**Kick-off: brick-built submarine display model**

Our construction range has no warship. Shops want one for builders aged six and up, who will put it together by hand, stand it on a shelf and pose it. We need a construction kit for a modern submarine with its own display stand. It has no drive or electronics and does not go in water. Plan for 20,000 sets a year.

**Fit with other bricks.** Everything must mate with the common 8 mm system: pitch 8.0 mm, plate height 3.2 mm, brick height 9.6 mm, studs 4.8 mm across and 1.7 mm high. Any standard bars are 3.2 mm and any cross holes 4.85 mm.

**The built model**
- 430 to 550 mm long, at most 110 mm wide with everything spread, and at most 140 mm high on its stand.
- At most 650 g with the stand.
- 600 to 800 pieces, for a build of several evenings.
- At least 25 mm of clear air under the hull, so that the underside can be seen.
- Black hull, mainly grey deck, red below the waterline. Colour must not rub off.

**Play and handling**
- Bow planes fold down against the hull. Tail fins swing. The periscope turns all the way round and lies down fore and aft. The propeller spins freely.
- Planes, fins and periscope move with a push of 1 N at the tip, and stay where they are put.
- A moving part that is forced comes off whole and goes back on by hand.
- The model stays upright on a surface tilted 15 degrees in any direction.
- It can be lifted with a hand toward each end without coming apart.

**Building.** No glue, tools or screws. A six-year-old must be able to press every piece home.

**Environment and standard.** Dry rooms; toy safety to EN 71-1.

Processes and suppliers are open.

## Design

**What the brief asks of the structure**

The loads are small, but friction carries nearly all of them. Three cases matter:
- Lifting. I estimate 563 g, or 5.5 N. Held at both ends, the 488 mm model sees at most 5.5 × (488 / 4 − 304 / 8) = 462 N mm at mid-length, with the bottom in tension. This counts all the weight as spread along the solid 304 mm midbody, since the ends are lighter.
- Tilting by 15 degrees on the stand.
- Posing. Each hinge must slip before its mount lets go.

**1. A solid brick core with a skin**

A few large screwed shells would be quick to build, but they miss the piece count and the rule against screws. A hollow hull on a keel also falls short: the core's plates are 212 of the 698 pieces, and without them 486 remain. So the core is built solid from plates, and it also carries the skin.

The straight midbody is 38 studs, 304 mm. Bow (62.4), stern (80), tail box (32) and duct (9.6) bring the length to 488 mm.

**2. A keel of three lapped layers**

The keel is four studs wide through the midbody. The middle layer's joints lie two studs from those above and below. Where the outer layers both break, the middle one carries the pull. Its lever to the top of the core is 25.6 − 4.8 = 20.8 mm, so the pull is 462 / 20.8 = 22 N. Eight studs lap each side of a joint, which gives 2.8 N of shear each.

Toward the tail the keel narrows to two studs. There its three layers end in steps that lap the tail's own plates.

**3. Side panels that face outward**

Slopes stacked studs-up would step the side in 8 mm jumps. Instead, the panels press on sideways. A standing bracket three plates above the waterline has its side studs at 13.6 mm. A hanging bracket seven plates up has its own at 21.6 mm. They are exactly one pitch apart, so a two-stud curved slope fits across both.

The bracket's face is 17.6 mm from the centreline and the slope is 6.4 mm thick. The side's lower edge therefore lies at 24.0 mm, three studs, and the slope curves in to 19.6 mm at its top. The sail works the same way: a one-stud core of 7.8 mm with 6.4 mm on each side is 20.6 mm wide. Jumper plates give the half-stud shift that centres it on a hull of even width.

**4. Moulded tubs below, with brick-built bays over the stand**

A bottom made wholly of small pieces takes 17 per four rows. For the 28 rows that the four tubs cover, that is 119 pieces in place of 20 tubs and floor bricks. The kit would reach 797, right at the ceiling, for its least visible face.

Smooth tubs have no sockets underneath, though, and the stand needs some. Two four-row bays are therefore built from plates and inverted slopes. Bow and stern curve both ways, so each has one upper and one lower shell. The upper shells press onto six and eight studs.

**5. Two trestles**

A single pedestal would need a foot at least 2 × 80 × tan 15° = 43 mm long if the mass sat at deck height, and it would have to stand exactly under the balance point. Two legs 200 mm apart avoid that: the balance point need only lie 22 mm inside their outer faces. The middles of the midbody and of the whole length both lie at least 90 mm inside.

Each leg is 88 mm wide. Even with all the mass at deck height, 80 mm up, the model tips sideways only at atan(44/80) = 29 degrees. The round bricks under the hull are only 15.8 mm across, so at 15 degrees the studs under them must hold it: 5.5 × (57.6 × sin 15° − 7.9 × cos 15°) = 40 N mm, shared by four studs at 11.9 mm, is 0.8 N each. I estimate a stud's grip at 4 N. Leg, jumper and round brick add up to 19.2 + 3.2 + 9.6 = 32 mm of air under the hull.

**6. Hinges that slip in the right order**

Planes and fins clip onto a 3.2 mm bar, which a clip on a tile holds. A plain pin in a hole would turn, but it would not hold a pose.
- The blade's clips have a 3.13 mm bore, so they spring open by 0.07 mm and rub.
- The tile's clip is tighter at 3.11 mm, so the blade should turn while the bar stays still.
- I estimate 16 mN m for the blade and 21 for the tile. A plane then needs 16 / 20.4 = 0.8 N at its tip. Its own weight, about 0.6 g, gives at most 0.12 mN m.

Each bow hinge tile spans 20.9 to 28.7 mm above the waterline, where a full side panel would reach 25.5. The skin there is one low rounded brick, and the plane folds down onto it.

**7. A periscope with two separate frictions**

The dome turns on a stud and the rod tilts in the dome's slot. The dome grips the 4.82 mm stud with two flats 4.76 mm apart, so its wall can spring oval. The collar below grips with four flats and should hold harder (estimates: 10 against 17 mN m).

The cheeks beside the slot are up to 2.4 mm thick, too stiff to snap over a rod. The spring is therefore in the rod's foot, a clip of 2.31 mm bore on a 2.4 mm axle. I estimate 3.7 mN m, or 0.23 N at the ball. The 2.8 mm ball also covers the rod's 1.2 mm tip.

**8. A propeller that runs loose**

Its 5.0 mm bore turns on a 4.8 mm snap pin, and the pin's bead keeps it on. The blades reach 11 mm from the shaft and clear the duct's roof by 0.6 mm. They stand 2.0 mm behind the duct's mounting tiles, more than a stud's 1.7 mm, so either duct half pulls off to reach the propeller.

**9. Injection moulding throughout**

The year needs 698 × 20,000 = 14 million pieces, and nearly every stud is only 0.02 mm tight in its socket. Hardened tools that hold 0.005 mm on gripping faces do both jobs.

Pieces are ABS coloured right through, so there is no paint to wear off. The pin and the periscope rod are acetal, because their thin prongs and jaws bend most when snapped on.

**Making the 60 shapes**
- Plates and bricks: straight draw, 1.5 mm walls, 1.1 mm roofs. Socket walls have no draft over their first 2.1 mm, so they grip evenly.
- Tiles and most slopes: tunnel gates in a side wall, turned toward a neighbour, inboard or down. Tops stay clean.
- Studded pieces: mostly pin gates on a stud, which the next piece usually covers.
- Brackets, posts, pin brick, clip tile, blades and pin: slides for side studs, bores or mouths.
- Hull shells: 1.8 mm skin with thinner posts and ribs behind it, against sink marks.
- Blades: one shape for port and starboard.
- Bought parts, cables and motors: none.

**Building order**
1. Build both trestles.
2. Lay the red bottom, its floors and the first keel layer.
3. Build the tail aside as a box and press its stepped tongue onto the stern floor.
4. Lap it with the upper keel layers, then add the side strakes.
5. Build the core with its brackets, the shell and fin seats, and the deck.
6. Press on the side panels and upper shells, then the duct, pin and propeller.
7. Build the sail and periscope, and seat the hull on the trestles.
8. Join each blade, bar and clip tile, and press them on.

Service is the same in reverse, by hand.

**Check against the brief**

| Target | Verdict |
|---|---|
| 8 mm system | Met on pitch, heights, bar and cross hole; stud 4.82 mm for grip |
| Length 430–550 mm | Met, 488 |
| Width ≤ 110 mm | Met, 91.2 with planes spread |
| Height ≤ 140 mm | Met, 123 |
| Mass ≤ 650 g | 530 g budgeted, about 563 g estimated as drawn; to be weighed |
| 600–800 pieces | Met, 698 |
| Air under hull ≥ 25 mm | Met, 32 clear of the trestles |
| Colours | Met but for the red duct half, which rises 2.4 mm above the waterline: its skirt must be shortened or the buyer asked. The tops of the bow and stern shells and of the tail, and one foredeck tile, are black |
| Movements | Met: planes fold to the side, fins swing 190 degrees, periscope turns fully and tilts 90 each way, propeller runs with clearance |
| 1 N at the tip, pose holds | To be tested; highest estimate 0.8 N at a tip. Laid down, the rod turns the periscope with about 10 / 15.9 = 0.6 N at the ball. With the rod upright, the periscope can only be turned by its dome, at about 10 / 3.4 = 3 N on the rim. That is over 1 N and stays open: the dome needs a lever, unless the buyer agrees to laying the rod down first |
| Forced parts go back on | To be tested; all are clipped, snapped or pressed |
| 15 degree tilt | Tipping met by calculation, 29 sideways; the grip of the studs under the round bricks to be tested |
| Two-handed lift | To be tested, above all at the tail's narrow tongue |
| No glue, tools or screws | Met |
| Pressing force for a child | To be tested; at about 4 N a stud in wide pieces and 6.5 N in narrow ones, long pieces must go down one end first |
| Dry rooms | Met; ABS and acetal need no protection there |
| EN 71-1 | To be tested |

**Trade-offs and open points**
- At its upper stop, about 4 N on a plane's tip pulls the hinge tile off. About 1.3 N on the periscope at its stop lifts the dome, which is little above the 1 N allowed for posing. If tests show less, the 15.9 mm rod must be shortened.
- The rod's jaws have little strength in reserve: I estimate 36 MPa on the axle, against the 39 I allow for acetal. That is too close to count as shown: creep, and the 0.2 mm they open as they snap on, must be worked out before release, and the jaws reshaped if they fail.
- Hollow studs are bored 3.0 mm and take no bar. A 3.2 mm bore would thin their wall from 0.91 to 0.81 mm. The buyer has yet to be asked whether "everything must mate" includes bars in studs.
- Gate marks can be seen on the periscope dome, the sail's roof tiles and the duct's ends.

design.py (build123d, millimetres) builds the pieces and their assembly, and ends with product, the parts list, where each made piece names the folder of its shop programs. Its other words: bodies: what moves as one, the first standing still; joins: how the copies of a body hold; joints: a tree, each at 0 in the pose drawn; holds_by: the pair that keeps a setting, or hand, or load; flexible: thin and springy; stops: copies that meet at the end of a range; order: each copy with the way it comes from, and how far; show: about six seconds of the product at work; yearly: how many are made in a year; spec: the ratings, loads, sizes and flows of such a product. Part 1 of 2:

FILE: design.py
"""Brick-built submarine on two trestles: a construction kit of moulded elements on the 8 mm stud grid."""
import functools
import math
from collections import defaultdict, namedtuple

from build123d import *


# The brick system: these sizes mate with the common 8 mm building bricks
PITCH = 8.0
PLATE = 3.2  # height of a plate; a brick is three
PLAY = 0.1  # each outline stands this far inside the grid
WALL = 1.5
ROOF = 1.1
DRAFT = 0.5
SOCKET_D = 4.8  # the circle that walls, tubes and pegs leave for a stud; a tube's bore takes a stud too
SOCKET_DEPTH = PLATE - ROOF  # walls, and the tubes and pegs of flat elements, have no draft up to here, so they grip evenly
STUD_D = 4.82  # 0.02 tight in its socket; studs, sockets, bars and clips need tools that hold 0.005, as brick makers' do
STUD_H = 1.7
STUD_LEAD = 0.3
STUD_BORE = 3.0  # cores a stud from above and takes no bar: the system's 3.2 would leave a wall under 0.9
TUBE_D = 6.64  # four flats, 6.51 across as in the system, bear on the studs round it
PEG_D, PEG_BORE = PITCH - SOCKET_D, 1.3
RING_CORNER_R = 2.15  # a round element's socket is a rounded square: four flats grip the stud, and the wall bends between them
GROOVE_IN, GROOVE_H = 0.3, 0.4  # fingernail groove round the foot of tiles and slopes
GATE_RECESS, GATE_RECESS_W = 0.15, 2.0  # sinks a pin gate's mark below a face that bears
LOW_GATE, HIGH_GATE = 2.4, PLATE  # a tunnel gate's height in a wall one plate high and in a taller one, both above the studs' grip
STUD_CORE_D = 2.6  # the studs of plain plates and bricks are cored from below
RIB, THIN_RIB = 1.2, 0.95
CORING = 1.8  # slot that lightens a thick place
ROUND_NOTCH_W = 3.8
LEAF = 1.6  # upright leaf of a bracket
BAR_D = 3.2
BAR_LENGTH = 2 * PITCH - 2 * PLAY
CLIP_BORE = 3.13  # a blade's jaws spring open by 0.07 on the bar
CLIP_MOUTH = 3.04  # each jaw gives 0.08 as the bar passes: 1.1 % strain
CLIP_THROAT, CLIP_LEAD = 1.2, 15  # so far from the bar's centre the mouth begins to flare, by this angle
CLIP_LIP = 1.8  # a blade's jaws end in square lips
HOLDER_BORE, HOLDER_MOUTH = 3.11, 2.95  # the tile's clip holds the bar harder than the blade does: 1.5 % strain as it passes
HOLDER_RELIEF_W, HOLDER_RELIEF_DEPTH = 1.2, 3.2  # a slot behind the bar lengthens its jaws
CLIP_R = 2.6
CLIP_HEIGHT = 7.6  # bar's centre over the underside of its tile
CLIP_WIDTH, CLIP_ACROSS, CLIP_EDGE_R = 7.6, 5.4, 0.4
PIN_HOLE_D, PIN_HOLE_HEIGHT = 4.85, 5.8
COUNTERBORE_D, COUNTERBORE_DEPTH = 6.2, 0.9

# Slopes: all are two plates high, and fall to these lips
SLOPE_H = 2 * PLATE
LOW_LIP, CURVED_LIP, HIGH_LIP, CHEEK_LIP = 2.0, 2.0, 2.6, 3.2
SLOPE_ROOF = 1.05
ROUNDED_EDGE_R = 2.0
ROOF_RIM_L, ROOF_RIM_PROUD = 1.2, 0.3  # band round the square end of the sail's roof tiles
DECK_EDGE_REACH, DECK_EDGE_R = 6.3, 5.0

# Hull: rows count studs aft from the bow joint, levels count plates up from the waterline
WATERLINE = 14 * PLATE
MID_ROWS, STERN_ROWS, TAIL_ROWS = 38, 10, 4
TAIL_ROW = MID_ROWS + STERN_ROWS
PIN_ROW = TAIL_ROW + TAIL_ROWS - 1
HALF_BEAM = 3 * PITCH - PLAY
DEPTH = 4 * PLATE
FORE_DECK, AFT_DECK = 11 * PLATE, 10 * PLATE
BILGE_FULLNESS = 4.0
SHELL_WALL, SHELL_DRAFT = 1.8, 1.0  # ribs and posts behind this skin are 0.6 of it at most
SECTION_ROWS = 7
SECTION_STARTS = (0, 11, 18, 25)
BAY_ROWS = 4
BAY_STARTS = (7, 32)  # brick-built lengths of the bottom, over the trestles
FRAME_ROWS, STRAKE_STUD_ROWS = (1, 2, 4, 5), (1, 3, 5)  # in each bottom section
FRAME_LEVEL, END_FLOOR_LEVEL = -3, -2  # the floor studs of the sections, and of the shallower end shells
KEEL_NOTCH_H, KEEL_NOTCH_PLAY = 11.6, 0.3
CROWN = 0.7  # the shells' round sections rise so far over the deck, and are cut flat there
# Bow: plan, profile and keel line are superellipses, each with its two exponents
BOW_LENGTH = 62.4
BOW_PLAN, BOW_PROFILE, BOW_KEEL = (1.5, 2.95), (2.2, 1.85), (1.8, 3.8)
BOW_FULLNESS, NOSE_FULLNESS = 2.8, 2.7
BOW_STATIONS, NOSE_ANGLE = 14, 89  # the loft stops a degree short of its pole
BOW_SHEER = [(0, FORE_DECK), (20, 33.5), (45, 26.2)]  # distance ahead of the joint, height of the flat
# Stern: distance aft of the joint, half breadth, height, depth, fullness above and below
STERN = [(0, HALF_BEAM, AFT_DECK + CROWN, DEPTH, 3.1, BILGE_FULLNESS), (16, 23.6, 32.3, 12.6, 3.1, 3.9), (32, 22.4, 30.9, 12.0, 3.1, 3.7),
         (48, 20.3, 28.4, 11.0, 3.1, 3.5), (64, 18.0, 25.3, 9.8, 3.1, 3.3), (STERN_ROWS * PITCH, 15.8, 21.4, 8.6, 3.1, 3.2)]
STERN_SHEER = [(0, AFT_DECK), (32, 30.2), (64, 25.6)]
KNUCKLE_LEVEL, KNUCKLE_STEP = 3, 0.25  # the strakes' seam runs on along the stern shell as a step
SCOOP_CREASE = ((20.2, 20, 25.0), (12.0, 48, 21.5))  # a fairing sinks into the shoulder along this line, up to the fin's window
SCOOP_LEAN = 20
STERN_BOTTOM_LEAD = MID_ROWS - BAY_STARTS[1] - BAY_ROWS  # rows by which the lower shell starts earlier
SIDE_PANELS = (4, 2, 4, 2, 4, 4, 4, 2, 4, 4, 4)
SIDE_STRAKES = (8, 10, 10, 10)
TAIL_PANELS = (2, 2)
FORE_SLOPES, WAIST_SLOPES, AFT_EDGES = (4, 8), (4, 4, 2, 2), (2, 4, 4, 4)
AFT_DECK_ROW = sum(FORE_SLOPES + WAIST_SLOPES)
SAIL_ROW, SAIL_ROWS = 6, 7

# Bow planes and tail fins
PLANE_ROW, PLANE_LEVEL, PLANE_ANGLE = 4, 8, 4
FIN_ROW, FIN_LEVEL, FIN_ANGLE = 44, 5, 30
BLADE_T, BLADE_CORNER_R = 1.6, 0.6
BLADE_ROOT = 4.6  # from the bar to where the clips have thinned to the blade, and the window between them ends
BLADE_GATE_X, BLADE_GATE_RECESS = 3.4, 0.3  # in the hidden end of the root
PANEL_FROM, PANEL_MARGIN, PANEL_PROUD = 6.4, 1.0, 0.2  # raised field of a bow plane
PLANE_SPAN, PLANE_TIP = 20.4, 8.0
FIN_SPAN, FIN_TIP, FIN_SWEEP, FIN_HEEL = 26.0, 10.0, 12.5, 15.0
PLANE_RANGE, FIN_RANGE, MAST_RANGE = (-94, 126), (-90, 100), (-90, 90)

# Periscope
COLLAR_D, COLLAR_PLATES = 6.8, 1.5
DOME_D, DOME_H = 6.8, 7.2  # 6.4 across would leave a wall under 0.9
DOME_HEM_D, DOME_FOOT_H = 7.1, 0.9  # the dome overhangs its foot
SWIVEL_BORE, SWIVEL_FLATS = 5.0, 4.76  # the periscope's dome has only two flats, and springs oval by 0.06, so that fingers can turn it
PIVOT_H = 4.9
SLOT_W = 2.0
AXLE_D = 2.4  # crosses the slot
DISC_R, DISC_T, DISC_JAW = 2.3, 1.8, 1.5
DISC_BORE, DISC_MOUTH = 2.31, 2.2  # the rod's foot is a clip that springs open by 0.09 on the axle
ROD_ROOT_D, ROD_TIP_D, BALL_D, LEVER_LENGTH = 1.8, 1.2, 2.8, 15.9
TAIL_DOME_H = 5.6  # the two knobs on the tail

# Tail duct and propeller
LIP_TOP, LIP_TIP, LIP_FLAT, LIP_KNEE, LIP_LENGTH = 5.6, -6.4, 8.8, -2.8, 8.0
LIP_WALL = 1.8
PIN_D, PIN_BORE, PIN_HALF = 4.8, 3.1, 7.9
PIN_FLANGE_D, PIN_FLANGE_T = 5.9, 1.6
PIN_BEAD_D, PIN_BEAD_T, PIN_BEAD_RAMP = 5.5, 0.7, 0.3
PIN_SLOT_W, PIN_SLOT_L = 1.6, 6.2
PROPELLER_R, PROPELLER_BLADES, PROPELLER_CHORD, PROPELLER_ROOT = 11.0, 4, 5.0, 4.0
HUB_D, HUB_BORE, HUB_LENGTH = 7.0, 5.0, 6.1
HUB_FRONT = 5.9  # the blades stand 2.0 behind the lips' tiles, so that a lip can leave its studs
BOSS_D, BOSS_BORE, BOSS_LENGTH, BOSS_CONE = 7.8, 5.9, 2.8, 1.0  # carries the blades and houses the pin's bead
PROPELLER_THIN, PROPELLER_THICK = 0.9, 2.0

# Trestles, the kit's display stand
LEG_STUDS, LEG_TOP_STUDS, LEG_PLATES = 11, 7, 6
LEG_FOOT, LEG_TOE, LEG_ARCH_HALF, LEG_ARCH_H = 8.0, 1.0, 26.5, 9.6
LEG_END_WALL = 2.0  # taken horizontally

TAPER, LEAN = (math.tan(math.radians(angle)) for angle in (DRAFT, SHELL_DRAFT))
GRIP_EASE = (STUD_H - STUD_LEAD) * TAPER  # a drafted face that grips has its size halfway up the grip, and so much more or less across at the foot
ON_BASE = (Align.CENTER, Align.CENTER, Align.MIN)
FAR = 100  # reach of a cut that goes right through


# ---------------------------------------------------------------- features of the system
def grid(nx, ny, z=0.0):
    """Stud places of an nx by ny field."""
    return [((i - (nx - 1) / 2) * PITCH, (j - (ny - 1) / 2) * PITCH, z) for i in range(nx) for j in range(ny)]


def drafted(width, length, height, x=0.0, y=0.0, z=0.0, draft=DRAFT):
    """A block that narrows away from z; a negative height hangs down."""
    with BuildPart() as block:
        with BuildSketch(Plane.XY.offset(z)):
            with Locations((x, y)):
                Rectangle(width, length)
        extrude(amount=height, taper=draft)
    return block.part


def outline(n):
    return n * PITCH - 2 * PLAY


@functools.cache
def stud(bore=0.0):
    with BuildPart() as part:
        Cylinder(STUD_D / 2, STUD_H, align=ON_BASE)
        chamfer(part.edges().sort_by(Axis.Z)[-1], STUD_LEAD)
        if bore:
            Cone(bore / 2, bore / 2 + STUD_H * LEAN, STUD_H, align=ON_BASE, mode=Mode.SUBTRACT)
    return part.part


def pillar(d, height, grows):
    """Straight if it is no taller than a socket; else its draft grows (1) or shrinks (-1) it."""
    foot = (d - grows * GRIP_EASE) / 2
    with BuildPart() as part:
        if height > SOCKET_DEPTH:
            Cone(foot, foot + grows * height * TAPER, height, align=ON_BASE)
        else:
            Cylinder(d / 2, height, align=ON_BASE)
    return part.part


def pocket(width, length, height, x=0.0):
    """Straight as deep as a socket, and drafted above."""
    with BuildPart() as part:
        add(drafted(width, length, SOCKET_DEPTH, x=x, draft=0))
        if height > SOCKET_DEPTH:
            add(drafted(width, length, height - SOCKET_DEPTH, x=x, z=SOCKET_DEPTH))
    return part.part


def grips(nx, ny, height):
    """Tubes under a wide element, pegs under a narrow one; short pegs are cored against sink."""
    wide = min(nx, ny) > 1
    with BuildPart() as part:
        with GridLocations(PITCH, PITCH, max(nx - 1, 1), max(ny - 1, 1)):
            add(pillar(TUBE_D if wide else PEG_D, height, 1))
            if wide or height <= SLOPE_H:
                add(pillar(SOCKET_D if wide else PEG_BORE, height, -1), mode=Mode.SUBTRACT)
        if wide:
            across, draft = (SOCKET_D + GRIP_EASE, DRAFT) if height > SOCKET_DEPTH else (SOCKET_D, 0)
            with Locations(*grid(nx, ny)):
                add(drafted(across, across, height, draft=draft), rotation=(0, 0, 45), mode=Mode.SUBTRACT)
    return part.part


def underside(nx, ny, height):
    """The room under an element, which takes the studs of the one below."""
    with BuildPart() as room:
        add(pocket(outline(nx) - 2 * WALL, outline(ny) - 2 * WALL, height))
        if nx * ny > 1:
            add(grips(nx, ny, height), mode=Mode.SUBTRACT)
    return room.part


def ring_socket(height):
    """The room under a round element."""
    with BuildPart() as room:
        with BuildSketch():
            RectangleRounded(SOCKET_D, SOCKET_D, RING_CORNER_R)
        extrude(amount=height)
    return room.part


def nail_groove(width, length, x=0.0):
    with BuildPart() as part:
        with BuildSketch():
            Rectangle(2 * FAR, 2 * FAR)
            with Locations((x, 0)):
                Rectangle(width - 2 * GROOVE_IN, length - 2 * GROOVE_IN, mode=Mode.SUBTRACT)
        extrude(amount=GROOVE_H)
    return part.part


def wall_gate(nx, z):
    """An element whose top shows is fed in the middle of its -x wall, which the model turns inboard, down or to a neighbour; the gate shears off flush."""
    return (-outline(nx) / 2, 0, z)


def gate_recess(at, across):
    """A shallow notch in a face that looks down; at is the middle of its floor."""
    return drafted(across, GATE_RECESS_W, -2 * GATE_RECESS, *at, draft=0)


def side_view(points, arc=None):
    """A profile in XZ, drawn right through along Y. With arc, the edge after that corner is an arc of that radius."""
    with BuildPart() as part:
        with BuildSketch(Plane.XZ):
            with BuildLine():
                for k, (a, b) in enumerate(zip(points, points[1:] + points[:1])):
                    RadiusArc(a, b, arc[1]) if arc and k == arc[0] else Line(a, b)
            make_face()
        extrude(amount=FAR, both=True)
    return part.part


# ---------------------------------------------------------------- plates, tiles and bricks
def brick(nx, ny, plates, studs, grooved=False):
    with BuildPart() as part:
        with BuildSketch():
            Rectangle(outline(nx), outline(ny))
        extrude(amount=plates * PLATE, taper=DRAFT)
        add(underside(nx, ny, plates * PLATE - ROOF), mode=Mode.SUBTRACT)
        if grooved:
            add(nail_groove(outline(nx), outline(ny)), mode=Mode.SUBTRACT)
        if studs:
            with Locations(*studs):
                add(stud())
        if len(studs) == nx * ny:
            with Locations(*grid(nx, ny, plates * PLATE - ROOF)):
                Cone(STUD_CORE_D / 2, STUD_CORE_D / 2 - STUD_H * LEAN, STUD_H, align=ON_BASE, mode=Mode.SUBTRACT)
    return part.part


def plate(nx, ny):
    return brick(nx, ny, 1, grid(nx, ny, PLATE))


def tile(nx, ny, studs=()):
    return brick(nx, ny, 1, studs, grooved=True)


def make_plate_1x1(): return plate(1, 1)
def make_plate_1x2(): return plate(1, 2)
def make_plate_1x3(): return plate(1, 3)
def make_plate_1x4(): return plate(1, 4)
def make_plate_2x2(): return plate(2, 2)
def make_plate_2x3(): return plate(2, 3)
def make_plate_2x4(): return plate(2, 4)
def make_plate_2x6(): return plate(2, 6)
def make_plate_2x8(): return plate(2, 8)
def make_jumper_1x2(): return tile(1, 2, grid(1, 1, PLATE))
def make_jumper_1x3(): return tile(1, 3, grid(1, 2, PLATE))
def make_tile_1x4(): return tile(1, 4)
def make_tile_2x2(): return tile(2, 2)
def make_tile_2x3(): return tile(2, 3)
def make_tile_2x6(): return tile(2, 6)
def make_tile_3x6(): return tile(3, 6)
def make_tile_3x8(): return tile(3, 8)
def make_brick_1x1(): return brick(1, 1, 3, grid(1, 1, 3 * PLATE))
def make_brick_1x2(): return brick(1, 2, 3, grid(1, 2, 3 * PLATE))
def make_brick_1x4(): return brick(1, 4, 3, grid(1, 4, 3 * PLATE))
def make_smooth_brick_1x8(): return brick(1, 8, 3, [])
def make_smooth_brick_1x10(): return brick(1, 10, 3, [])


ROOF_TILE_GATE = (0, outline(2) / 2, LOW_GATE)  # in the square end, which faces the periscope


def make_round_end_tile_1x2():
    def plan(inset, z=0.0):
        half = outline(1) / 2 - inset
        with BuildSketch(Plane.XY.offset(z)) as sketch:
            with Locations((0, -PITCH / 2)):
                Circle(half)
                Rectangle(2 * half, PITCH + half, align=(Align.CENTER, Align.MIN))
        return sketch.sketch

    body, foot, room = plan(0, GROOVE_H), plan(GROOVE_IN), plan(WALL)
    with BuildPart() as part:
        extrude(body, amount=PLATE - GROOVE_H, taper=DRAFT)
        extrude(foot, amount=GROOVE_H)
        add(drafted(outline(1) + 2 * ROOF_RIM_PROUD, ROOF_RIM_L, PLATE - GROOVE_H + ROOF_RIM_PROUD, y=(outline(2) - ROOF_RIM_L) / 2, z=GROOVE_H))
        extrude(room, amount=SOCKET_DEPTH, mode=Mode.SUBTRACT)
        add(grips(1, 2, SOCKET_DEPTH))
    return part.part


def make_collar_1x1():
    """The flange overhangs the neck, so the mould parts under the flange."""
    neck = COLLAR_PLATES * PLATE - ROOF
    with BuildPart() as part:
        Cone(COLLAR_D / 2, COLLAR_D / 2 + neck * TAPER, neck, align=ON_BASE)
        with Locations((0, 0, neck)):
            Cylinder(outline(1) / 2, ROOF, align=ON_BASE)
        add(ring_socket(neck), mode=Mode.SUBTRACT)
        with Locations((0, 0, neck + ROOF)):
            add(stud())
    return part.part


def round_brick_notches():
    """Where the studs below cut through the round wall."""
    with BuildPart() as part:
        with BuildSketch():
            with PolarLocations(PITCH / math.sqrt(2), 4, 45):
                Circle(SOCKET_D / 2)
                Rectangle(PITCH / 2, ROUND_NOTCH_W, align=(Align.MIN, Align.CENTER))
        extrude(amount=SOCKET_DEPTH)
    return part.part


def make_round_brick_2x2():
    height, r = 3 * PLATE, outline(2) / 2
    with BuildPart() as part:
        Cylinder(r, height, align=ON_BASE)
        with Locations(*grid(2, 2, height)):
            add(stud())
        Cone(r, r - 2 * height * TAPER, 2 * height, align=ON_BASE, mode=Mode.INTERSECT)
        Cone(r - WALL, r - WALL - height * TAPER, height - ROOF, align=ON_BASE, mode=Mode.SUBTRACT)
        add(round_brick_notches(), mode=Mode.SUBTRACT)
        add(grips(2, 2, height - ROOF))
    return part.part


# ---------------------------------------------------------------- elements with studs or holes on their sides
def bracket_studs(hanging):
    z = PLATE - PITCH / 2 if hanging else PITCH / 2
    return [(PITCH / 2 + LEAF, y, z) for _, y, _ in grid(1, 2)]


def bracket(hanging):
    """A 1 x 2 plate whose leaf hangs from its top or stands on its base."""
    face = PITCH / 2 + LEAF
    with BuildPart() as part:
        add(drafted(outline(1) + PITCH, outline(2), PLATE, x=PITCH / 2))
        add(drafted(PITCH, outline(2), PLATE - PITCH + PLAY if hanging else PITCH - PLAY, x=PITCH))
        split(bisect_by=Plane.YZ.offset(face), keep=Keep.BOTTOM)
        add(underside(1, 2, PLATE - ROOF), mode=Mode.SUBTRACT)
        with Locations(*grid(1, 2, PLATE)):
            add(stud())
        with Locations(*[Plane(at, z_dir=(1, 0, 0)).location for at in bracket_studs(hanging)]):
            add(stud())
    return part.part


def make_hanging_bracket_1x2(): return bracket(True)
def make_standing_bracket_1x2(): return bracket(False)


def post_studs(sides, rows=1):
    return [(side * outline(1) / 2, y, z) for side in sides for _, y, _ in grid(1, rows) for z in (PITCH / 2, 3 * PITCH / 2)]


def stud_post(sides, rows=1):
    """A brick five plates high with one stud on top and two a row on one or both sides; slides form those faces."""
    height = 5 * PLATE
    with BuildPart() as part:
        add(drafted(outline(1) + len(sides), outline(rows), height, x=sum(sides) / 2))
        Box(outline(1), rows * PITCH, height, align=ON_BASE, mode=Mode.INTERSECT)
        add(underside(1, rows, height - ROOF), mode=Mode.SUBTRACT)
        if rows > 1:  # a web ties the tall peg to the walls
            add(drafted(outline(1) - WALL, RIB, height - ROOF, draft=-DRAFT))
        with Locations((0, 0, height), *[Plane(at, z_dir=(at[0], 0, 0)).location for at in post_studs(sides, rows)]):
            add(stud())
    return part.part


def make_single_stud_post(): return stud_post((1,))
def make_double_stud_post(): return stud_post((1, -1))
def make_mast_post_1x2(): return stud_post((1, -1), 2)


def pin_hole():
    """The system's cross hole, along X, with a counterbore at each end."""
    step = PITCH / 2 - COUNTERBORE_DEPTH
    half = [(step, PIN_HOLE_D / 2), (step, COUNTERBORE_D / 2), (FAR, COUNTERBORE_D / 2), (FAR, 0)]
    with BuildPart() as part:
        with BuildSketch(Plane.XY.offset(PIN_HOLE_HEIGHT)):
            Polygon(*half[::-1], *[(-x, r) for x, r in half], align=None)
        revolve(axis=Axis((0, 0, PIN_HOLE_HEIGHT), (1, 0, 0)))
    return part.part


def make_pin_brick_1x2():
    height, web, room = 3 * PLATE, COUNTERBORE_D + 2 * ROOF, STUD_H + 2 * PLAY
    with BuildPart() as part:
        add(drafted(outline(1), outline(2), height))
        add(underside(1, 2, height - ROOF), mode=Mode.SUBTRACT)
        with Locations(*grid(1, 2, height)):
            add(stud())
        add(drafted(outline(1) - WALL, web, height - ROOF - room + PLAY, z=room, draft=-DRAFT))
        add(pin_hole(), mode=Mode.SUBTRACT)
    return part.part


# ---------------------------------------------------------------- slopes, which all have their thin end toward +x
def slope(nx, ny, lip, curved=False):
    half, drop = outline(nx) / 2, SLOPE_H - lip
    arc = (1, ((2 * half) ** 2 + drop ** 2) / (2 * drop)) if curved else None
    under = lambda depth: side_view([(-half, -PLATE), (-half, SLOPE_H - depth), (half, lip - depth), (half, -PLATE)], arc)
    with BuildPart() as room:
        add(underside(nx, ny, SLOPE_H))
        add(under(SLOPE_ROOF), mode=Mode.INTERSECT)
    with BuildPart() as part:
        add(drafted(outline(nx), outline(ny), SLOPE_H))
        add(under(0), mode=Mode.INTERSECT)
        add(room.part, mode=Mode.SUBTRACT)
        add(nail_groove(outline(nx), outline(ny)), mode=Mode.SUBTRACT)
    return part.part


def make_low_slope_1x4(): return slope(1, 4, LOW_LIP)
def make_low_slope_1x8(): return slope(1, 8, LOW_LIP)
def make_slope_1x2(): return slope(1, 2, HIGH_LIP)
def make_slope_1x4(): return slope(1, 4, HIGH_LIP)
def make_slope_1x1(): return slope(1, 1, CHEEK_LIP)
def make_slope_2x1(): return slope(2, 1, HIGH_LIP)
def make_curved_slope_2x2(): return slope(2, 2, CURVED_LIP, True)
def make_curved_slope_2x4(): return slope(2, 4, CURVED_LIP, True)
def make_curved_slope_3x1(): return slope(3, 1, CURVED_LIP, True)


def make_rounded_brick_1x2():
    half, r = outline(1) / 2, ROUNDED_EDGE_R
    under = lambda depth: side_view([(-half, 0), (-half, SLOPE_H - depth), (half - r, SLOPE_H - depth), (half - depth, SLOPE_H - r), (half - depth, 0)], (2, r - depth))
    with BuildPart() as room:
        add(underside(1, 2, SLOPE_H))
        add(under(ROOF), mode=Mode.INTERSECT)
    with BuildPart() as part:
        add(drafted(outline(1), outline(2), SLOPE_H))
        fillet(part.edges().filter_by(Axis.Y).group_by(Axis.Z)[-1].sort_by(Axis.X)[-1], r)
        add(room.part, mode=Mode.SUBTRACT)
        add(nail_groove(outline(1), outline(2)), mode=Mode.SUBTRACT)
    return part.part


def deck_edge(ny):
    """A quarter-round coaming with a ledge for the deck tiles."""
    width, middle = outline(1) / 2 + DECK_EDGE_REACH, (DECK_EDGE_REACH - outline(1) / 2) / 2
    ledge = lambda depth: drafted(2 * PITCH, FAR, PLATE + depth, x=PLAY + depth - PITCH, z=PLATE - depth, draft=-DRAFT)
    top, side, r = SLOPE_H - ROOF, DECK_EDGE_REACH - WALL + PLAY, DECK_EDGE_R - ROOF
    with BuildPart() as room:
        add(pocket(width - 2 * WALL, outline(ny) - 2 * WALL, SLOPE_H, x=middle))
        add(side_view([(-PITCH, 0), (-PITCH, top), (side - r, top), (side, top - r), (side, 0)], (2, r)), mode=Mode.INTERSECT)
        add([ledge(ROOF), grips(1, ny, SLOPE_H)], mode=Mode.SUBTRACT)
        with Locations(*grid(1, ny)):  # ribs close the sockets on the overhanging side
            add(drafted(PITCH, RIB, SOCKET_DEPTH, x=(SOCKET_D + PITCH) / 2, draft=0), mode=Mode.SUBTRACT)
            add(drafted(PITCH, RIB, SLOPE_H, x=(SOCKET_D + PITCH) / 2, z=SOCKET_DEPTH, draft=-DRAFT), mode=Mode.SUBTRACT)
    with BuildPart() as part:
        add(drafted(width, outline(ny), SLOPE_H, x=middle))
        fillet(part.edges().filter_by(Axis.Y).group_by(Axis.Z)[-1].sort_by(Axis.X)[-1], DECK_EDGE_R)
        add([ledge(0), room.part], mode=Mode.SUBTRACT)
        add(nail_groove(width, outline(ny), middle), mode=Mode.SUBTRACT)
    return part.part


def make_deck_edge_1x2(): return deck_edge(2)
def make_deck_edge_1x4(): return deck_edge(4)


def make_inverted_slope_2x1():
    half, drop = outline(2) / 2, SLOPE_H - LOW_LIP
    with BuildPart() as part:
        add(drafted(outline(2), outline(1), -SLOPE_H, z=SLOPE_H))
        add(side_view([(0, 0), (half, drop), (half, FAR), (-half, FAR), (-half, 0)], (0, -(half ** 2 + drop ** 2) / (2 * drop))), mode=Mode.INTERSECT)
        with Locations((-PITCH / 2, 0, 0)):
            add(underside(1, 1, SLOPE_H - ROOF), mode=Mode.SUBTRACT)
        with Locations((-PITCH / 2, 0, SLOPE_H)):
            add(stud())
        with Locations((PITCH / 2, 0, SLOPE_H)):
            add(stud(STUD_BORE))
        with Locations((PITCH / 2, 0, PLATE)):
            Cone(STUD_BORE / 2 - PLATE * LEAN, STUD_BORE / 2, PLATE, align=ON_BASE, mode=Mode.SUBTRACT)
        add(drafted(CORING, SOCKET_D, SLOPE_H - ROOF, x=RIB - PEG_D / 2 + CORING / 2), mode=Mode.SUBTRACT)
    return part.part


# ---------------------------------------------------------------- hull shells
def section(y, half, high, fullness):
    """Half a superellipse across the hull; it runs a little past the waterline, where it is trimmed."""
    sink, points = math.copysign(0.5, high), []
    for k in range(25):
        c, s = math.cos(k * math.pi / 24), math.sin(k * math.pi / 24)
        r = (abs(c) ** fullness + abs(s) ** fullness) ** (-1 / fullness)
        z = (high + sink) * r * s - sink
        points.append((r * c * (half - abs(z + sink) * LEAN), y, z))
    return Face(Wire([Edge.make_spline(points, parameters=list(range(25))), Edge.make_line(points[-1], points[0])]))


def hull_form(rows, wall=0.0, nose=False, sheer=None):
    """The solid through rows (y, half breadth, height, fullness) that lies wall inside them; it hangs down if the heights are negative."""
    length, way = rows[-1][0] - rows[0][0], math.copysign(1, rows[0][2])
    if nose:  # a rounded end is hollowed by a smaller copy of itself
        half, high = 1 - wall / rows[0][1], 1 - wall / abs(rows[0][2])
        rows = [(y * (1 - wall / abs(length)), b * half, h * high, n) for y, b, h, n in rows]
        ends = (-FAR, -PLAY - wall)
    else:
        rows = [(y, b - wall, h - way * wall, n) for y, b, h, n in rows]
        ends = (rows[0][0] + PLAY + wall, rows[-1][0] - PLAY - wall)
    with BuildPart() as form:
        loft([section(*row) for row in rows])
        add(drafted(FAR, ends[1] - ends[0], way * FAR / 2, y=sum(ends) / 2), mode=Mode.INTERSECT)
        if sheer:
            line = [(math.copysign(y, length), z - wall) for y, z in sheer]
            with BuildSketch(Plane.YZ) as above:
                with BuildLine():
                    ThreePointArc(*line)
                    Polyline(line[-1], (line[-1][0], FAR), (line[0][0], FAR), line[0])
                make_face()
            extrude(above.sketch, amount=FAR, both=True, mode=Mode.SUBTRACT)
    return form.part


def bow_table():
    """Rows like the stern's, closer together toward the nose."""
    table = []
    for k in range(BOW_STATIONS + 1):
        t = math.sin(math.radians(NOSE_ANGLE) * k / BOW_STATIONS)
        taper = lambda size, powers: size * (1 - t ** powers[0]) ** (1 / powers[1])
        blend = lambda fullness: fullness + (NOSE_FULLNESS - fullness) * t * t
        table.append((BOW_LENGTH * t, taper(HALF_BEAM, BOW_PLAN), taper(FORE_DECK + CROWN, BOW_PROFILE), taper(DEPTH, BOW_KEEL), blend(BOW_FULLNESS), blend(BILGE_FULLNESS)))
    return table


def upper_rows(table, way):
    return [(way * y, half, high, n) for y, half, high, _, n, _ in table]


def lower_rows(table, way):
    return [(way * y, half, -deep, n) for y, half, _, deep, _, n in table]


BOW_SEAT = (-2.5 * PITCH, 3, 8)  # middle, rows and level of the socket that hangs inside the shell
STERN_SEAT = (3 * PITCH, 4, 7)


def seat_sockets(seat):
    middle, rows, level = seat
    return [(x, y + middle, level * PLATE) for x, y, _ in grid(2, rows)]


def keel_notch(y, studs):
    """The keel passes through a shell's end wall here."""
    return drafted(studs * PITCH + 2 * KEEL_NOTCH_PLAY, 4 * SHELL_WALL, KEEL_NOTCH_H, y=y, draft=SHELL_DRAFT)


def bow_notches():
    return [keel_notch(0, 4)]


def stern_notches():
    return [keel_notch(0, 4), keel_notch(STERN_ROWS * PITCH, 2)]


def fin_windows():
    y = (FIN_ROW - MID_ROWS + 1) * PITCH
    return [drafted(3 * PITCH, 2 * PITCH + 2 * PLAY, 3 * PITCH, x=side * (2.5 * PITCH - 2 * PLAY), y=y, z=FIN_LEVEL * PLATE - 2 * PLAY, draft=-SHELL_DRAFT) for side in (1, -1)]


def fin_scoops(depth):
    """The fairings ahead of the fins' windows, each a wedge that reaches so much deeper than the outside."""
    start, end = (Vector(p) for p in SCOOP_CREASE)
    lean = math.radians(SCOOP_LEAN)
    with BuildPart() as port:
        add(drafted(FAR / 2, end.Y - start.Y + 2 * depth + PLAY, FAR / 2, x=FAR / 4, y=(start.Y + end.Y + PLAY) / 2, draft=0))
        for normal in (Vector(1, 0, 0).cross(end - start), (end - start).cross(Vector(-math.sin(lean), 0, math.cos(lean)))):
            split(bisect_by=Plane(start - normal.normalized() * depth, z_dir=normal))
    return [port.part, mirror(port.part, Plane.YZ)]


def shell_gate(way):
    """An upper shell is fed in its end wall beside the keel, where the strake's end covers the mark."""
    return (2.5 * PITCH - PLAY, way * PLAY, HIGH_GATE)


def upper_shell(outside, inside, seat, openings):
    middle, rows, level = seat
    height = FORE_DECK - level * PLATE
    with BuildPart() as socket:
        add(drafted(outline(2) - 2 * (WALL - THIN_RIB), outline(rows) - 2 * (WALL - THIN_RIB), height, draft=-DRAFT))
        add(underside(2, rows, height), mode=Mode.SUBTRACT)
    with BuildPart() as room:
        add(inside)
        with Locations((0, middle, level * PLATE)):
            add(socket.part, mode=Mode.SUBTRACT)
    with BuildPart() as part:
        add(outside)
        add(room.part, mode=Mode.SUBTRACT)
        add(openings, mode=Mode.SUBTRACT)
    return part.part


def make_bow_shell():
    outside, inside = (hull_form(upper_rows(bow_table(), -1), wall, True, BOW_SHEER) for wall in (0, SHELL_WALL))
    return upper_shell(outside, inside, BOW_SEAT, bow_notches())


def make_stern_shell():
    rows = upper_rows(STERN, 1)
    stepped = [(y, half - KNUCKLE_STEP, high, n) for y, half, high, n in rows]
    knuckle = Plane.XY.offset(KNUCKLE_LEVEL * PLATE)
    skirt, back = split(hull_form(rows), knuckle, Keep.BOTTOM), split(hull_form(stepped, sheer=STERN_SHEER), knuckle)
    scoops, bulges = fin_scoops(0), fin_scoops(SHELL_WALL)
    with BuildPart() as outside:
        add([skirt, back])
        add(scoops, mode=Mode.SUBTRACT)
    with BuildPart() as inside:
        add(hull_form(stepped, SHELL_WALL, sheer=STERN_SHEER))
        add(bulges, mode=Mode.SUBTRACT)
    return upper_shell(outside.part, inside.part, STERN_SEAT, stern_notches() + fin_windows())


def posts(floor, level):
    """Stud places for a floor, which gives the width in studs of each of its rows."""
    return [(x, (row + 0.5) * PITCH, level * PLATE) for row, columns in floor.items() for x, _, _ in grid(columns, 1)]


BOW_FLOOR = {-5: 2, -4: 2, -3: 4, -2: 4}
STERN_FLOOR = {-1: 4, 0: 4, 1: 4, 2: 4, 3: 2, 4: 2, 5: 2, 6: 2, 7: 2, 8: 2}
SECTION_POSTS = posts(dict.fromkeys(FRAME_ROWS, 4), FRAME_LEVEL)
BOW_POSTS, STERN_POSTS = posts(BOW_FLOOR, END_FLOOR_LEVEL), posts(STERN_FLOOR, END_FLOOR_LEVEL)
STRAKE_STUDS = [(side * 2.5 * PITCH, (row + 0.5) * PITCH, 0) for row in STRAKE_STUD_ROWS for side in (1, -1)]
SECTION_GATE, BOW_BOTTOM_GATE, STERN_BOTTOM_GATE = ((0, rows * PITCH, GATE_RECESS - DEPTH) for rows in (SECTION_ROWS / 2, -0.5, -1))


def floor_post():
    """A thin tube that ends in a hollow stud, with a rib fore and aft for the piece above to rest on."""
    length, top = DEPTH + STUD_H, STUD_D / 2 - (STUD_H + STUD_LEAD) / 2 * LEAN
    with BuildPart() as part:
        with Locations((0, 0, -DEPTH)):
            Cone(top + length * LEAN, top, length, align=ON_BASE)
        chamfer(part.edges().sort_by(Axis.Z)[-1], STUD_LEAD)
        add(drafted(THIN_RIB, PITCH, -DEPTH, draft=-DRAFT))
        with Locations((0, 0, -DEPTH)):
            Cone(STUD_BORE / 2 - length * LEAN, STUD_BORE / 2, length, align=ON_BASE, mode=Mode.SUBTRACT)
    return part.part


def horseshoe(d, grows):
    """Round toward -x and running out toward +x, from the waterline down; its draft grows (1) or shrinks (-1) it."""
    foot = d / 2 + grows * DEPTH * TAPER
    with BuildPart() as part:
        with BuildSketch(Plane.YZ):
            Polygon((-d / 2, 0), (-foot, -DEPTH), (foot, -DEPTH), (d / 2, 0), align=None)
        extrude(amount=PITCH)
        with Locations((0, 0, -DEPTH)):
            Cone(foot, d / 2, DEPTH, arc_size=180, rotation=(0, 0, 90), align=None)
    return part.part


def strake_post():
    """Open toward the side wall, which it meets as two thin ribs."""
    with BuildPart() as part:
        add(horseshoe(STUD_D + GRIP_EASE, 1))
        add(horseshoe(STUD_BORE, -1), mode=Mode.SUBTRACT)
    return part.part


def strake_stud():
    with BuildPart() as part:
        with BuildSketch():
            for d, mode in ((STUD_D + GRIP_EASE, Mode.ADD), (STUD_BORE, Mode.SUBTRACT)):
                Circle(d / 2, mode=mode)
                Rectangle((STUD_D + GRIP_EASE) / 2, d, align=(Align.MIN, Align.CENTER), mode=mode)
        extrude(amount=STUD_H, taper=DRAFT)
        top = part.edges().group_by(Axis.Z)[-1]
        chamfer([edge for edge in top if edge.distance_to((0, 0, STUD_H)) > STUD_D / 2 - PLAY], STUD_LEAD)
    return part.part


def lower_shell(rows, studs, gate, strake_studs=(), nose=False):
    """A tub with short hollow studs on its floor, fed through a dimple under the keel."""
    outboard = [Location(at, (0, 0, 0 if at[0] > 0 else 180)) for at in strake_studs]
    with BuildPart() as room:
        add(hull_form(rows, SHELL_WALL, nose))
        with Locations(*studs):
            add(floor_post(), mode=Mode.SUBTRACT)
        if outboard:
            with Locations(*outboard):
                add(strake_post(), mode=Mode.SUBTRACT)
    with BuildPart() as part:
        add(hull_form(rows, 0, nose))
        add(room.part, mode=Mode.SUBTRACT)
        if outboard:
            with Locations(*outboard):
                add(strake_stud())
        with Locations(gate):
            Cylinder(GATE_RECESS_W, PLATE, align=(Align.CENTER, Align.CENTER, Align.MAX), mode=Mode.SUBTRACT)
    return part.part


def make_bottom_section():
    return lower_shell([(y, HALF_BEAM, -DEPTH, BILGE_FULLNESS) for y in (0, SECTION_ROWS * PITCH)], SECTION_POSTS, SECTION_GATE, STRAKE_STUDS)


def make_bow_bottom():
    return lower_shell(lower_rows(bow_table(), -1), BOW_POSTS, BOW_BOTTOM_GATE, nose=True)


def make_stern_bottom():
    return lower_shell([(-STERN_BOTTOM_LEAD * PITCH, HALF_BEAM, -DEPTH, BILGE_FULLNESS), *lower_rows(STERN, 1)], STERN_POSTS, STERN_BOTTOM_GATE)


# ---------------------------------------------------------------- hinges and blades
def clip_opening(toward, bore=CLIP_BORE, mouth=CLIP_MOUTH):
    """Bore and flared mouth of a clip about the Y axis; the mouth points toward that angle in XZ."""
    half, reach = mouth / 2, CLIP_R + RIB
    jaw = [(0, half), (CLIP_THROAT, half), (reach, half + (reach - CLIP_THROAT) * math.tan(math.radians(CLIP_LEAD)))]
    with BuildPart() as part:
        with BuildSketch(Plane.XZ):
            Circle(bore / 2)
            Polygon(*[(x, -y) for x, y in jaw], *reversed(jaw), align=None, rotation=toward)
        extrude(amount=FAR, both=True)
    return part.part


def holder_opening():
    with BuildPart() as part:
        with BuildSketch(Plane.XZ):
            SlotOverall(2 * HOLDER_RELIEF_DEPTH, HOLDER_RELIEF_W, rotation=90)
        extrude(amount=FAR, both=True)
        add(clip_opening(90, HOLDER_BORE, HOLDER_MOUTH))
    return part.part


def make_clip_tile_1x2():
    with BuildPart() as clip:
        add(drafted(CLIP_ACROSS, CLIP_WIDTH, CLIP_HEIGHT + BAR_D / 2 - PLATE, z=PLATE))
        fillet(clip.edges().filter_by(Axis.Y).group_by(Axis.Z)[-1], CLIP_EDGE_R)
        with Locations((0, 0, CLIP_HEIGHT)):
            add(holder_opening(), mode=Mode.SUBTRACT)
    with BuildPart() as part:
        add(tile(1, 2))
        add(clip.part)
    return part.part


BAR_GATE = (0, 0, GATE_RECESS - BAR_D / 2)  # on a small flat, which the tile's clip covers


def make_bar():
    with BuildPart() as part:
        Cylinder(BAR_D / 2, BAR_LENGTH, rotation=(90, 0, 0))
        chamfer(part.edges().filter_by(GeomType.CIRCLE), STUD_LEAD)
        add(gate_recess(BAR_GATE, BAR_D), mode=Mode.SUBTRACT)
    return part.part


def blade_gate(end):
    return (BLADE_GATE_X, end * (BAR_LENGTH / 2 - BLADE_GATE_RECESS), 0)


def blade(plan, gated_end):
    """A flat blade along +x on two clips, which straddle the clip of its tile."""
    half, foot = BAR_LENGTH / 2, BLADE_T / 2
    lean = math.atan2(foot, BLADE_ROOT) + math.acos(CLIP_R / math.hypot(BLADE_ROOT, foot))
    x, z = CLIP_R * math.cos(lean), CLIP_R * math.sin(lean)
    with BuildPart() as part:
        with BuildSketch(Plane.XZ):
            Circle(CLIP_R)
            Rectangle(CLIP_LIP, 2 * CLIP_R, align=(Align.MAX, Align.CENTER))
            Polygon((x, -z), (BLADE_ROOT, -foot), (BLADE_ROOT, foot), (x, z), align=None)
        extrude(amount=half, both=True)
        Box(2 * BLADE_ROOT, CLIP_WIDTH + 4 * PLAY, FAR, mode=Mode.SUBTRACT)
        add(clip_opening(180), mode=Mode.SUBTRACT)
        with BuildSketch() as leaf:
            Polygon((BLADE_ROOT, half), (BLADE_ROOT, -half), *plan, align=None)
            fillet(leaf.vertices().group_by(Axis.X)[-1], BLADE_CORNER_R)
        extrude(amount=foot, both=True)
        with Locations((BLADE_GATE_X, gated_end * half, 0)):
            Box(GATE_RECESS_W, 2 * BLADE_GATE_RECESS, FAR, mode=Mode.SUBTRACT)
    return part.part


def make_bow_plane():
    """One shape serves port and starboard, so both faces have the raised field."""
    half = lambda x: (BAR_LENGTH + (PLANE_TIP - BAR_LENGTH) * (x - BLADE_ROOT) / (PLANE_SPAN - BLADE_ROOT)) / 2 - PANEL_MARGIN
    edge = [(x, half(x)) for x in (PANEL_FROM, PLANE_SPAN - PANEL_MARGIN)]
    with BuildPart() as part:
        add(blade([(PLANE_SPAN, -PLANE_TIP / 2), (PLANE_SPAN, PLANE_TIP / 2)], 1))
        with BuildSketch():
            Polygon(*[(x, -y) for x, y in edge], *reversed(edge), align=None)
        extrude(amount=BLADE_T / 2 + PANEL_PROUD, both=True)
    return part.part


def make_tail_fin():
    """Flat on both sides, so one shape serves port and starboard."""
    return blade([(FIN_SPAN, FIN_SWEEP - FIN_TIP / 2), (FIN_SPAN, FIN_SWEEP + FIN_TIP / 2), (CLIP_R, FIN_HEEL), (CLIP_R, BAR_LENGTH / 2)], -1)


# ---------------------------------------------------------------- periscope
# Both domes are fed in the thick cap over the socket, so that the melt runs from there into the thin wall that grips
TAIL_DOME_GATE = (-DOME_D / 2, 0, TAIL_DOME_H / 2)  # on the inboard side
MAST_DOME_GATE = (DOME_D / 2, 0, DOME_H - DOME_D / 2)  # in the port cheek


def dome(height, room):
    r = DOME_D / 2
    with BuildPart() as part:
        with BuildSketch(Plane.XZ):
            with BuildLine():
                Polyline((0, height), (0, 0), (r, 0), (r, DOME_FOOT_H), (DOME_HEM_D / 2, DOME_FOOT_H), (r, height - r))
                RadiusArc((0, height), (r, height - r), r)
            make_face()
        revolve(axis=Axis.Z)
        add(room, mode=Mode.SUBTRACT)
    return part.part


def make_dome_1x1(): return dome(TAIL_DOME_H, ring_socket(SOCKET_DEPTH))


def swivel_socket(height):
    with BuildPart() as room:
        with BuildSketch():
            Circle(SWIVEL_BORE / 2)
            Rectangle(FAR, SWIVEL_FLATS, mode=Mode.INTERSECT)
        extrude(amount=height)
    return room.part


def axle_window():
    """The socket opens into the slot here, up to the axle's middle."""
    with BuildPart() as part:
        add(swivel_socket(PIVOT_H))
        Box(SLOT_W, FAR, FAR, mode=Mode.INTERSECT)
    return part.part


def make_periscope_base():
    """The rod lies on the slot's floor at each end of its swing."""
    with BuildPart() as part:
        add(dome(DOME_H, swivel_socket(DOME_H - DOME_D / 2 - 2 * PLAY)))
        with Locations((0, 0, PIVOT_H - ROD_ROOT_D / 2 + PLAY / 2)):
            Box(SLOT_W, FAR, FAR, align=ON_BASE, mode=Mode.SUBTRACT)
        add(axle_window(), mode=Mode.SUBTRACT)
        with Locations((0, 0, PIVOT_H)):
            Cylinder(AXLE_D / 2, SLOT_W, rotation=(0, 90, 0))
    return part.part


def make_periscope_rod():
    with BuildPart() as part:
        Cylinder(DISC_R, DISC_T, rotation=(0, 90, 0))
        Cone(ROD_ROOT_D / 2, ROD_TIP_D / 2, LEVER_LENGTH, align=ON_BASE)
        with Locations((0, 0, LEVER_LENGTH)):
            Sphere(BALL_D / 2)
        with BuildSketch(Plane.YZ):
            Circle(DISC_BORE / 2)
            Rectangle(DISC_MOUTH, 2 * DISC_R, align=(Align.CENTER, Align.MAX))
        extrude(amount=DISC_T, both=True, mode=Mode.SUBTRACT)
        split(bisect_by=Plane.XY.offset(-DISC_JAW))
    return part.part


# ---------------------------------------------------------------- tail duct and propeller
LIP_GATE = (LIP_TIP, (outline(4) - LIP_WALL) / 2, HIGH_GATE)  # in an end of the skirt, which faces the other lip


def make_duct_lip():
    """Half of the nozzle: a skirt on a 1 x 2 tile."""
    half = outline(4) / 2
    rim = [(LIP_TIP, half), (LIP_KNEE, half), (LIP_TOP, LIP_FLAT)]
    rim += [(x, -y) for x, y in reversed(rim)]
    with BuildPart() as part:
        with BuildSketch():
            Polygon(*rim[::-1], align=None)
        extrude(amount=LIP_LENGTH, taper=DRAFT)
        with BuildSketch():
            Polygon((-FAR, -half), *rim[::-1][1:-1], (-FAR, half), align=None)
            offset(amount=-LIP_WALL, kind=Kind.INTERSECTION)
        extrude(amount=LIP_LENGTH, taper=-DRAFT, mode=Mode.SUBTRACT)
        add(drafted(outline(1) + RIB, outline(2), PLATE, x=RIB / 2))
        add(underside(1, 2, PLATE - ROOF), mode=Mode.SUBTRACT)
    return part.part


PIN_GATE = (0, 0, GATE_RECESS - PIN_FLANGE_D / 2)  # on a small flat of the flange


def make_pin():
    """The system's slotted snap pin, along Y. Each bead is oval, so that it fits the bore once the prongs close."""
    r, neck = PIN_D / 2, PIN_HALF - PIN_BEAD_T
    half = [(PIN_FLANGE_D / 2, PIN_FLANGE_T / 2), (r, PIN_FLANGE_T / 2), (r, neck), (PIN_BEAD_D / 2, neck + PIN_BEAD_RAMP), (r, PIN_HALF), (PIN_BORE / 2, PIN_HALF)]
    with BuildPart() as part:
        with BuildSketch():
            Polygon(*half, (PIN_BORE / 2 - PIN_HALF * TAPER, 0), *[(x, -y) for x, y in reversed(half)], align=None)
        revolve(axis=Axis.Y)
        for end in (1, -1):
            with BuildSketch(Plane.XZ.offset(end * neck)):
                Circle(PIN_FLANGE_D)
                SlotOverall(PIN_BEAD_D + PLAY, PIN_D, mode=Mode.SUBTRACT)
            extrude(amount=end * PIN_BEAD_T, mode=Mode.SUBTRACT)
        with BuildSketch():
            with Locations((0, PIN_HALF), (0, -PIN_HALF)):
                SlotOverall(2 * PIN_SLOT_L, PIN_SLOT_W, rotation=90)
        extrude(amount=PIN_D, both=True, mode=Mode.SUBTRACT)
        add(gate_recess(PIN_GATE, PIN_FLANGE_D), mode=Mode.SUBTRACT)
    return part.part


def make_propeller():
    """Blades with a flat back and a pitched face, so that the mould parts in one plane."""
    chord, root = PROPELLER_CHORD / 2, BOSS_BORE / 2 + 2 * PLAY
    with BuildPart() as vane:
        with BuildSketch():
            Polygon((root, -PROPELLER_ROOT / 2), (PROPELLER_R - chord, -chord), (PROPELLER_R - chord, chord), (root, PROPELLER_ROOT / 2), align=None)
            with Locations((PROPELLER_R - chord, 0)):
                Circle(chord)
        extrude(amount=PLATE)
        with BuildSketch(Plane.YZ):
            Polygon((-chord - PLAY, 0), (chord + PLAY, 0), (chord + PLAY, PROPELLER_THICK), (-chord - PLAY, PROPELLER_THIN), align=None)
        extrude(amount=FAR, mode=Mode.INTERSECT)
    with BuildPart() as part:
        with BuildSketch(Plane.XZ):
            seat = HUB_LENGTH - HUB_FRONT  # for the pin's bead
            Polygon((HUB_D / 2 - HUB_FRONT * TAPER, -HUB_FRONT), (HUB_D / 2, -BOSS_CONE), (BOSS_D / 2, 0), (BOSS_D / 2, BOSS_LENGTH), (BOSS_BORE / 2, BOSS_LENGTH),
                    (BOSS_BORE / 2, seat), (HUB_BORE / 2, seat), (HUB_BORE / 2, 0), (HUB_BORE / 2 + HUB_FRONT * TAPER, -HUB_FRONT), align=None)
        revolve(axis=Axis.Z)
        with PolarLocations(0, PROPELLER_BLADES):
            add(vane.part)
    return part.part

# ---------------------------------------------------------------- trestle
def trestle_arch():
    heel = LEG_STUDS * PITCH / 2 - LEG_FOOT
    return side_view([(-heel, 0), (-LEG_ARCH_HALF, LEG_ARCH_H), (LEG_ARCH_HALF, LEG_ARCH_H), (heel, 0)])


def make_trestle_leg():
    toe, top, height = LEG_STUDS * PITCH / 2, LEG_TOP_STUDS * PITCH / 2, LEG_PLATES * PLATE
    gable = lambda side, roof: side_view([(side - toe, 0), (side - toe, LEG_TOE), (side - top, height - roof), (top - side, height - roof), (toe - side, LEG_TOE), (toe - side, 0)])
    with BuildPart() as room:
        add(drafted(FAR, outline(2) - 2 * WALL, height))
        add(gable(LEG_END_WALL, WALL), mode=Mode.INTERSECT)
        with Locations((0, 0, LEG_ARCH_H)):
            add(grips(LEG_TOP_STUDS, 2, height), mode=Mode.SUBTRACT)
    with BuildPart() as part:
        add(drafted(FAR, outline(2), height))
        add(gable(0, 0), mode=Mode.INTERSECT)
        add(room.part, mode=Mode.SUBTRACT)
        add(trestle_arch(), mode=Mode.SUBTRACT)
        with Locations(*grid(LEG_TOP_STUDS, 2, height)):
            add(stud())
    return part.part


# ---------------------------------------------------------------- the catalogue: where each element has studs and sockets
Element = namedtuple("Element", "make nx ny studs sockets")


def element(make, nx, ny, plates=0, studs=(), sockets=None):
    """With plates, the whole top at that height is studded."""
    return Element(make, nx, ny, [*(grid(nx, ny, plates * PLATE) if plates else []), *studs], grid(nx, ny) if sockets is None else sockets)


ELEMENTS = {
    "Plate 1x1": element(make_plate_1x1, 1, 1, 1),
    "Plate 1x2": element(make_plate_1x2, 1, 2, 1),
    "Plate 1x3": element(make_plate_1x3, 1, 3, 1),
    "Plate 1x4": element(make_plate_1x4, 1, 4, 1),
    "Plate 2x2": element(make_plate_2x2, 2, 2, 1),
    "Plate 2x3": element(make_plate_2x3, 2, 3, 1),
    "Plate 2x4": element(make_plate_2x4, 2, 4, 1),
    "Plate 2x6": element(make_plate_2x6, 2, 6, 1),
    "Plate 2x8": element(make_plate_2x8, 2, 8, 1),
    "Jumper 1x2": element(make_jumper_1x2, 1, 2, studs=grid(1, 1, PLATE)),
    "Jumper 1x3": element(make_jumper_1x3, 1, 3, studs=grid(1, 2, PLATE)),
    "Tile 1x4": element(make_tile_1x4, 1, 4),
    "Tile 2x2": element(make_tile_2x2, 2, 2),
    "Tile 2x3": element(make_tile_2x3, 2, 3),
    "Tile 2x6": element(make_tile_2x6, 2, 6),
    "Tile 3x6": element(make_tile_3x6, 3, 6),
    "Tile 3x8": element(make_tile_3x8, 3, 8),
    "Round end tile 1x2": element(make_round_end_tile_1x2, 1, 2),
    "Collar 1x1": element(make_collar_1x1, 1, 1, COLLAR_PLATES),
    "Brick 1x1": element(make_brick_1x1, 1, 1, 3),
    "Brick 1x2": element(make_brick_1x2, 1, 2, 3),
    "Brick 1x4": element(make_brick_1x4, 1, 4, 3),
    "Round brick 2x2": element(make_round_brick_2x2, 2, 2, 3),
    "Smooth brick 1x8": element(make_smooth_brick_1x8, 1, 8),
    "Smooth brick 1x10": element(make_smooth_brick_1x10, 1, 10),
    "Pin brick 1x2": element(make_pin_brick_1x2, 1, 2, 3),
    "Hanging bracket 1x2": element(make_hanging_bracket_1x2, 1, 2, 1, bracket_studs(True)),
    "Standing bracket 1x2": element(make_standing_bracket_1x2, 1, 2, 1, bracket_studs(False)),
    "Single stud post": element(make_single_stud_post, 1, 1, 5, post_studs((1,))),
    "Double stud post": element(make_double_stud_post, 1, 1, 5, post_studs((1, -1))),
    "Mast post 1x2": element(make_mast_post_1x2, 1, 2, studs=[(0, 0, 5 * PLATE), *post_studs((1, -1), 2)]),
    "Low slope 1x4": element(make_low_slope_1x4, 1, 4),
    "Low slope 1x8": element(make_low_slope_1x8, 1, 8),
    "Slope 1x1": element(make_slope_1x1, 1, 1),
    "Slope 1x2": element(make_slope_1x2, 1, 2),
    "Slope 1x4": element(make_slope_1x4, 1, 4),
    "Slope 2x1": element(make_slope_2x1, 2, 1),
    "Curved slope 2x2": element(make_curved_slope_2x2, 2, 2),
    "Curved slope 2x4": element(make_curved_slope_2x4, 2, 4),
    "Curved slope 3x1": element(make_curved_slope_3x1, 3, 1),
    "Rounded brick 1x2": element(make_rounded_brick_1x2, 1, 2),
    "Deck edge 1x2": element(make_deck_edge_1x2, 1, 2),
    "Deck edge 1x4": element(make_deck_edge_1x4, 1, 4),
    "Inverted slope 2x1": element(make_inverted_slope_2x1, 2, 1, 2, sockets=grid(2, 1)[:1]),
    "Dome 1x1": element(make_dome_1x1, 1, 1),
    "Clip tile 1x2": element(make_clip_tile_1x2, 1, 2),
    "Duct lip": element(make_duct_lip, 1, 2),
    "Trestle leg": element(make_trestle_leg, 0, 2, studs=grid(LEG_TOP_STUDS, 2, LEG_PLATES * PLATE), sockets=[]),
    "Bow shell": element(make_bow_shell, 0, 0, sockets=seat_sockets(BOW_SEAT)),
    "Stern shell": element(make_stern_shell, 0, 0, sockets=seat_sockets(STERN_SEAT)),
    "Bow bottom": element(make_bow_bottom, 0, 0, studs=BOW_POSTS),
    "Bottom section": element(make_bottom_section, 0, 0, studs=SECTION_POSTS + STRAKE_STUDS),
    "Stern bottom": element(make_stern_bottom, 0, 0, studs=STERN_POSTS),
    "Bar": element(make_bar, 0, 0),
    "Bow plane": element(make_bow_plane, 0, 0),
    "Tail fin": element(make_tail_fin, 0, 0),
    "Periscope base": element(make_periscope_base, 1, 1, sockets=[]),
    "Periscope rod": element(make_periscope_rod, 0, 0),
    "Pin": element(make_pin, 0, 0),
    "Propeller": element(make_propeller, 0, 0),
}
COLOURS = {"black": "#1d1e21", "grey": "#8b959c", "red": "#d2201e", "slate": "#4b4d52"}


def shape_of(name):
    """A piece's name is its element and its colour."""
    return name.rpartition(" ")[0]


# ---------------------------------------------------------------- building the model, from the stand up
PLACES = defaultdict(list)
steps = []
SIDES = (1, -1)  # port, starboard
COLUMNS = (-1.5, -0.5, 0.5, 1.5)  # of keel and core
OUTWARD = {1: 0, -1: 180}  # the turn that points an element's +x outboard, and so its gate's mark inboard
AFT, AHEAD, ACROSS = 90, -90, 90


def put(name, place, way=(0, 0, 1), travel=12):
    PLACES[name].append(place)
    copy = f"{name}-{len(PLACES[name])}"
    steps.append({"put": [copy], "from": list(way), "travel": travel})
    return copy


def aside(group, first, way, travel):
    """The steps from first on are built aside, then put as one."""
    steps[first:] = [{"group": group, "steps": steps[first:]}, {"put": [f"@{group}"], "from": list(way), "travel": travel}]


def height(level):
    return WATERLINE + level * PLATE


def lay(name, column, row, level, turn=0, travel=12, way=(0, 0, 1)):
    """Studs up: its middle column studs off the centre line, its front edge at row, its underside at level."""
    kind = ELEMENTS[shape_of(name)]
    rows = kind.nx if turn % 180 else kind.ny
    return put(name, Location((column * PITCH, (row + rows / 2) * PITCH, height(level)), (0, 0, turn)), way, travel)


def face(name, at, way, thin_end=(0, 0, 1)):
    """Sideways, onto studs that point along way."""
    return put(name, Plane(at, x_dir=thin_end, z_dir=way).location, way)


def course(family, column, first, lengths, level, turn=0):
    """Elements end to end; {} in the family's name takes the length."""
    for length in lengths:
        lay(family.format(length), column, first, level, turn)
        first += length


def bond(rows, length, start=0):
    """Lengths that fill so many rows, beginning with start, if given, to stagger the joints."""
    whole, rest = divmod(rows - start, length)
    return [n for n in (start, *[length] * whole, rest) if n]


def cross_plates(level):
    """A plate across the two inner columns in every row."""
    for row in range(MID_ROWS):
        lay("Plate 1x2 grey", 0, row, level, ACROSS)


def frames(level):
    """A plate across the core in every fourth row and at its end, and stringers between them."""
    for row in (*range(0, MID_ROWS, 4), MID_ROWS - 1):
        lay("Plate 1x4 black", 0, row, level, ACROSS)
    for row in range(1, MID_ROWS - 3, 4):
        for column in COLUMNS:
            lay("Plate 1x3 black", column, row, level)


def hinge(blade_name, side, x, row, z, angle, swing, rest):
    """A clip tile, a blade and the bar through their clips, pressed onto a bracket. The blade folds down onto rest, and up onto the tile."""
    first, y = len(steps), (row + 1) * PITCH
    axis = (side * (x + CLIP_HEIGHT), y, z)
    holder = face("Clip tile 1x2 " + blade_name.split()[-1], (side * x, y, z), (side, 0, 0))
    leaf = put(blade_name, Location(axis, (0, -angle if side > 0 else angle - 180, 0)), (side, 0, 0))
    bar = put("Bar slate", Location(axis), (0, -1, 0), 20)
    aside(f"hinge of {leaf}", first, (side, 0, 0), 20)
    return {"axis": axis, "side": side, "holder": holder, "blade": leaf, "bar": bar, "range": swing, "stops": (rest, holder)}
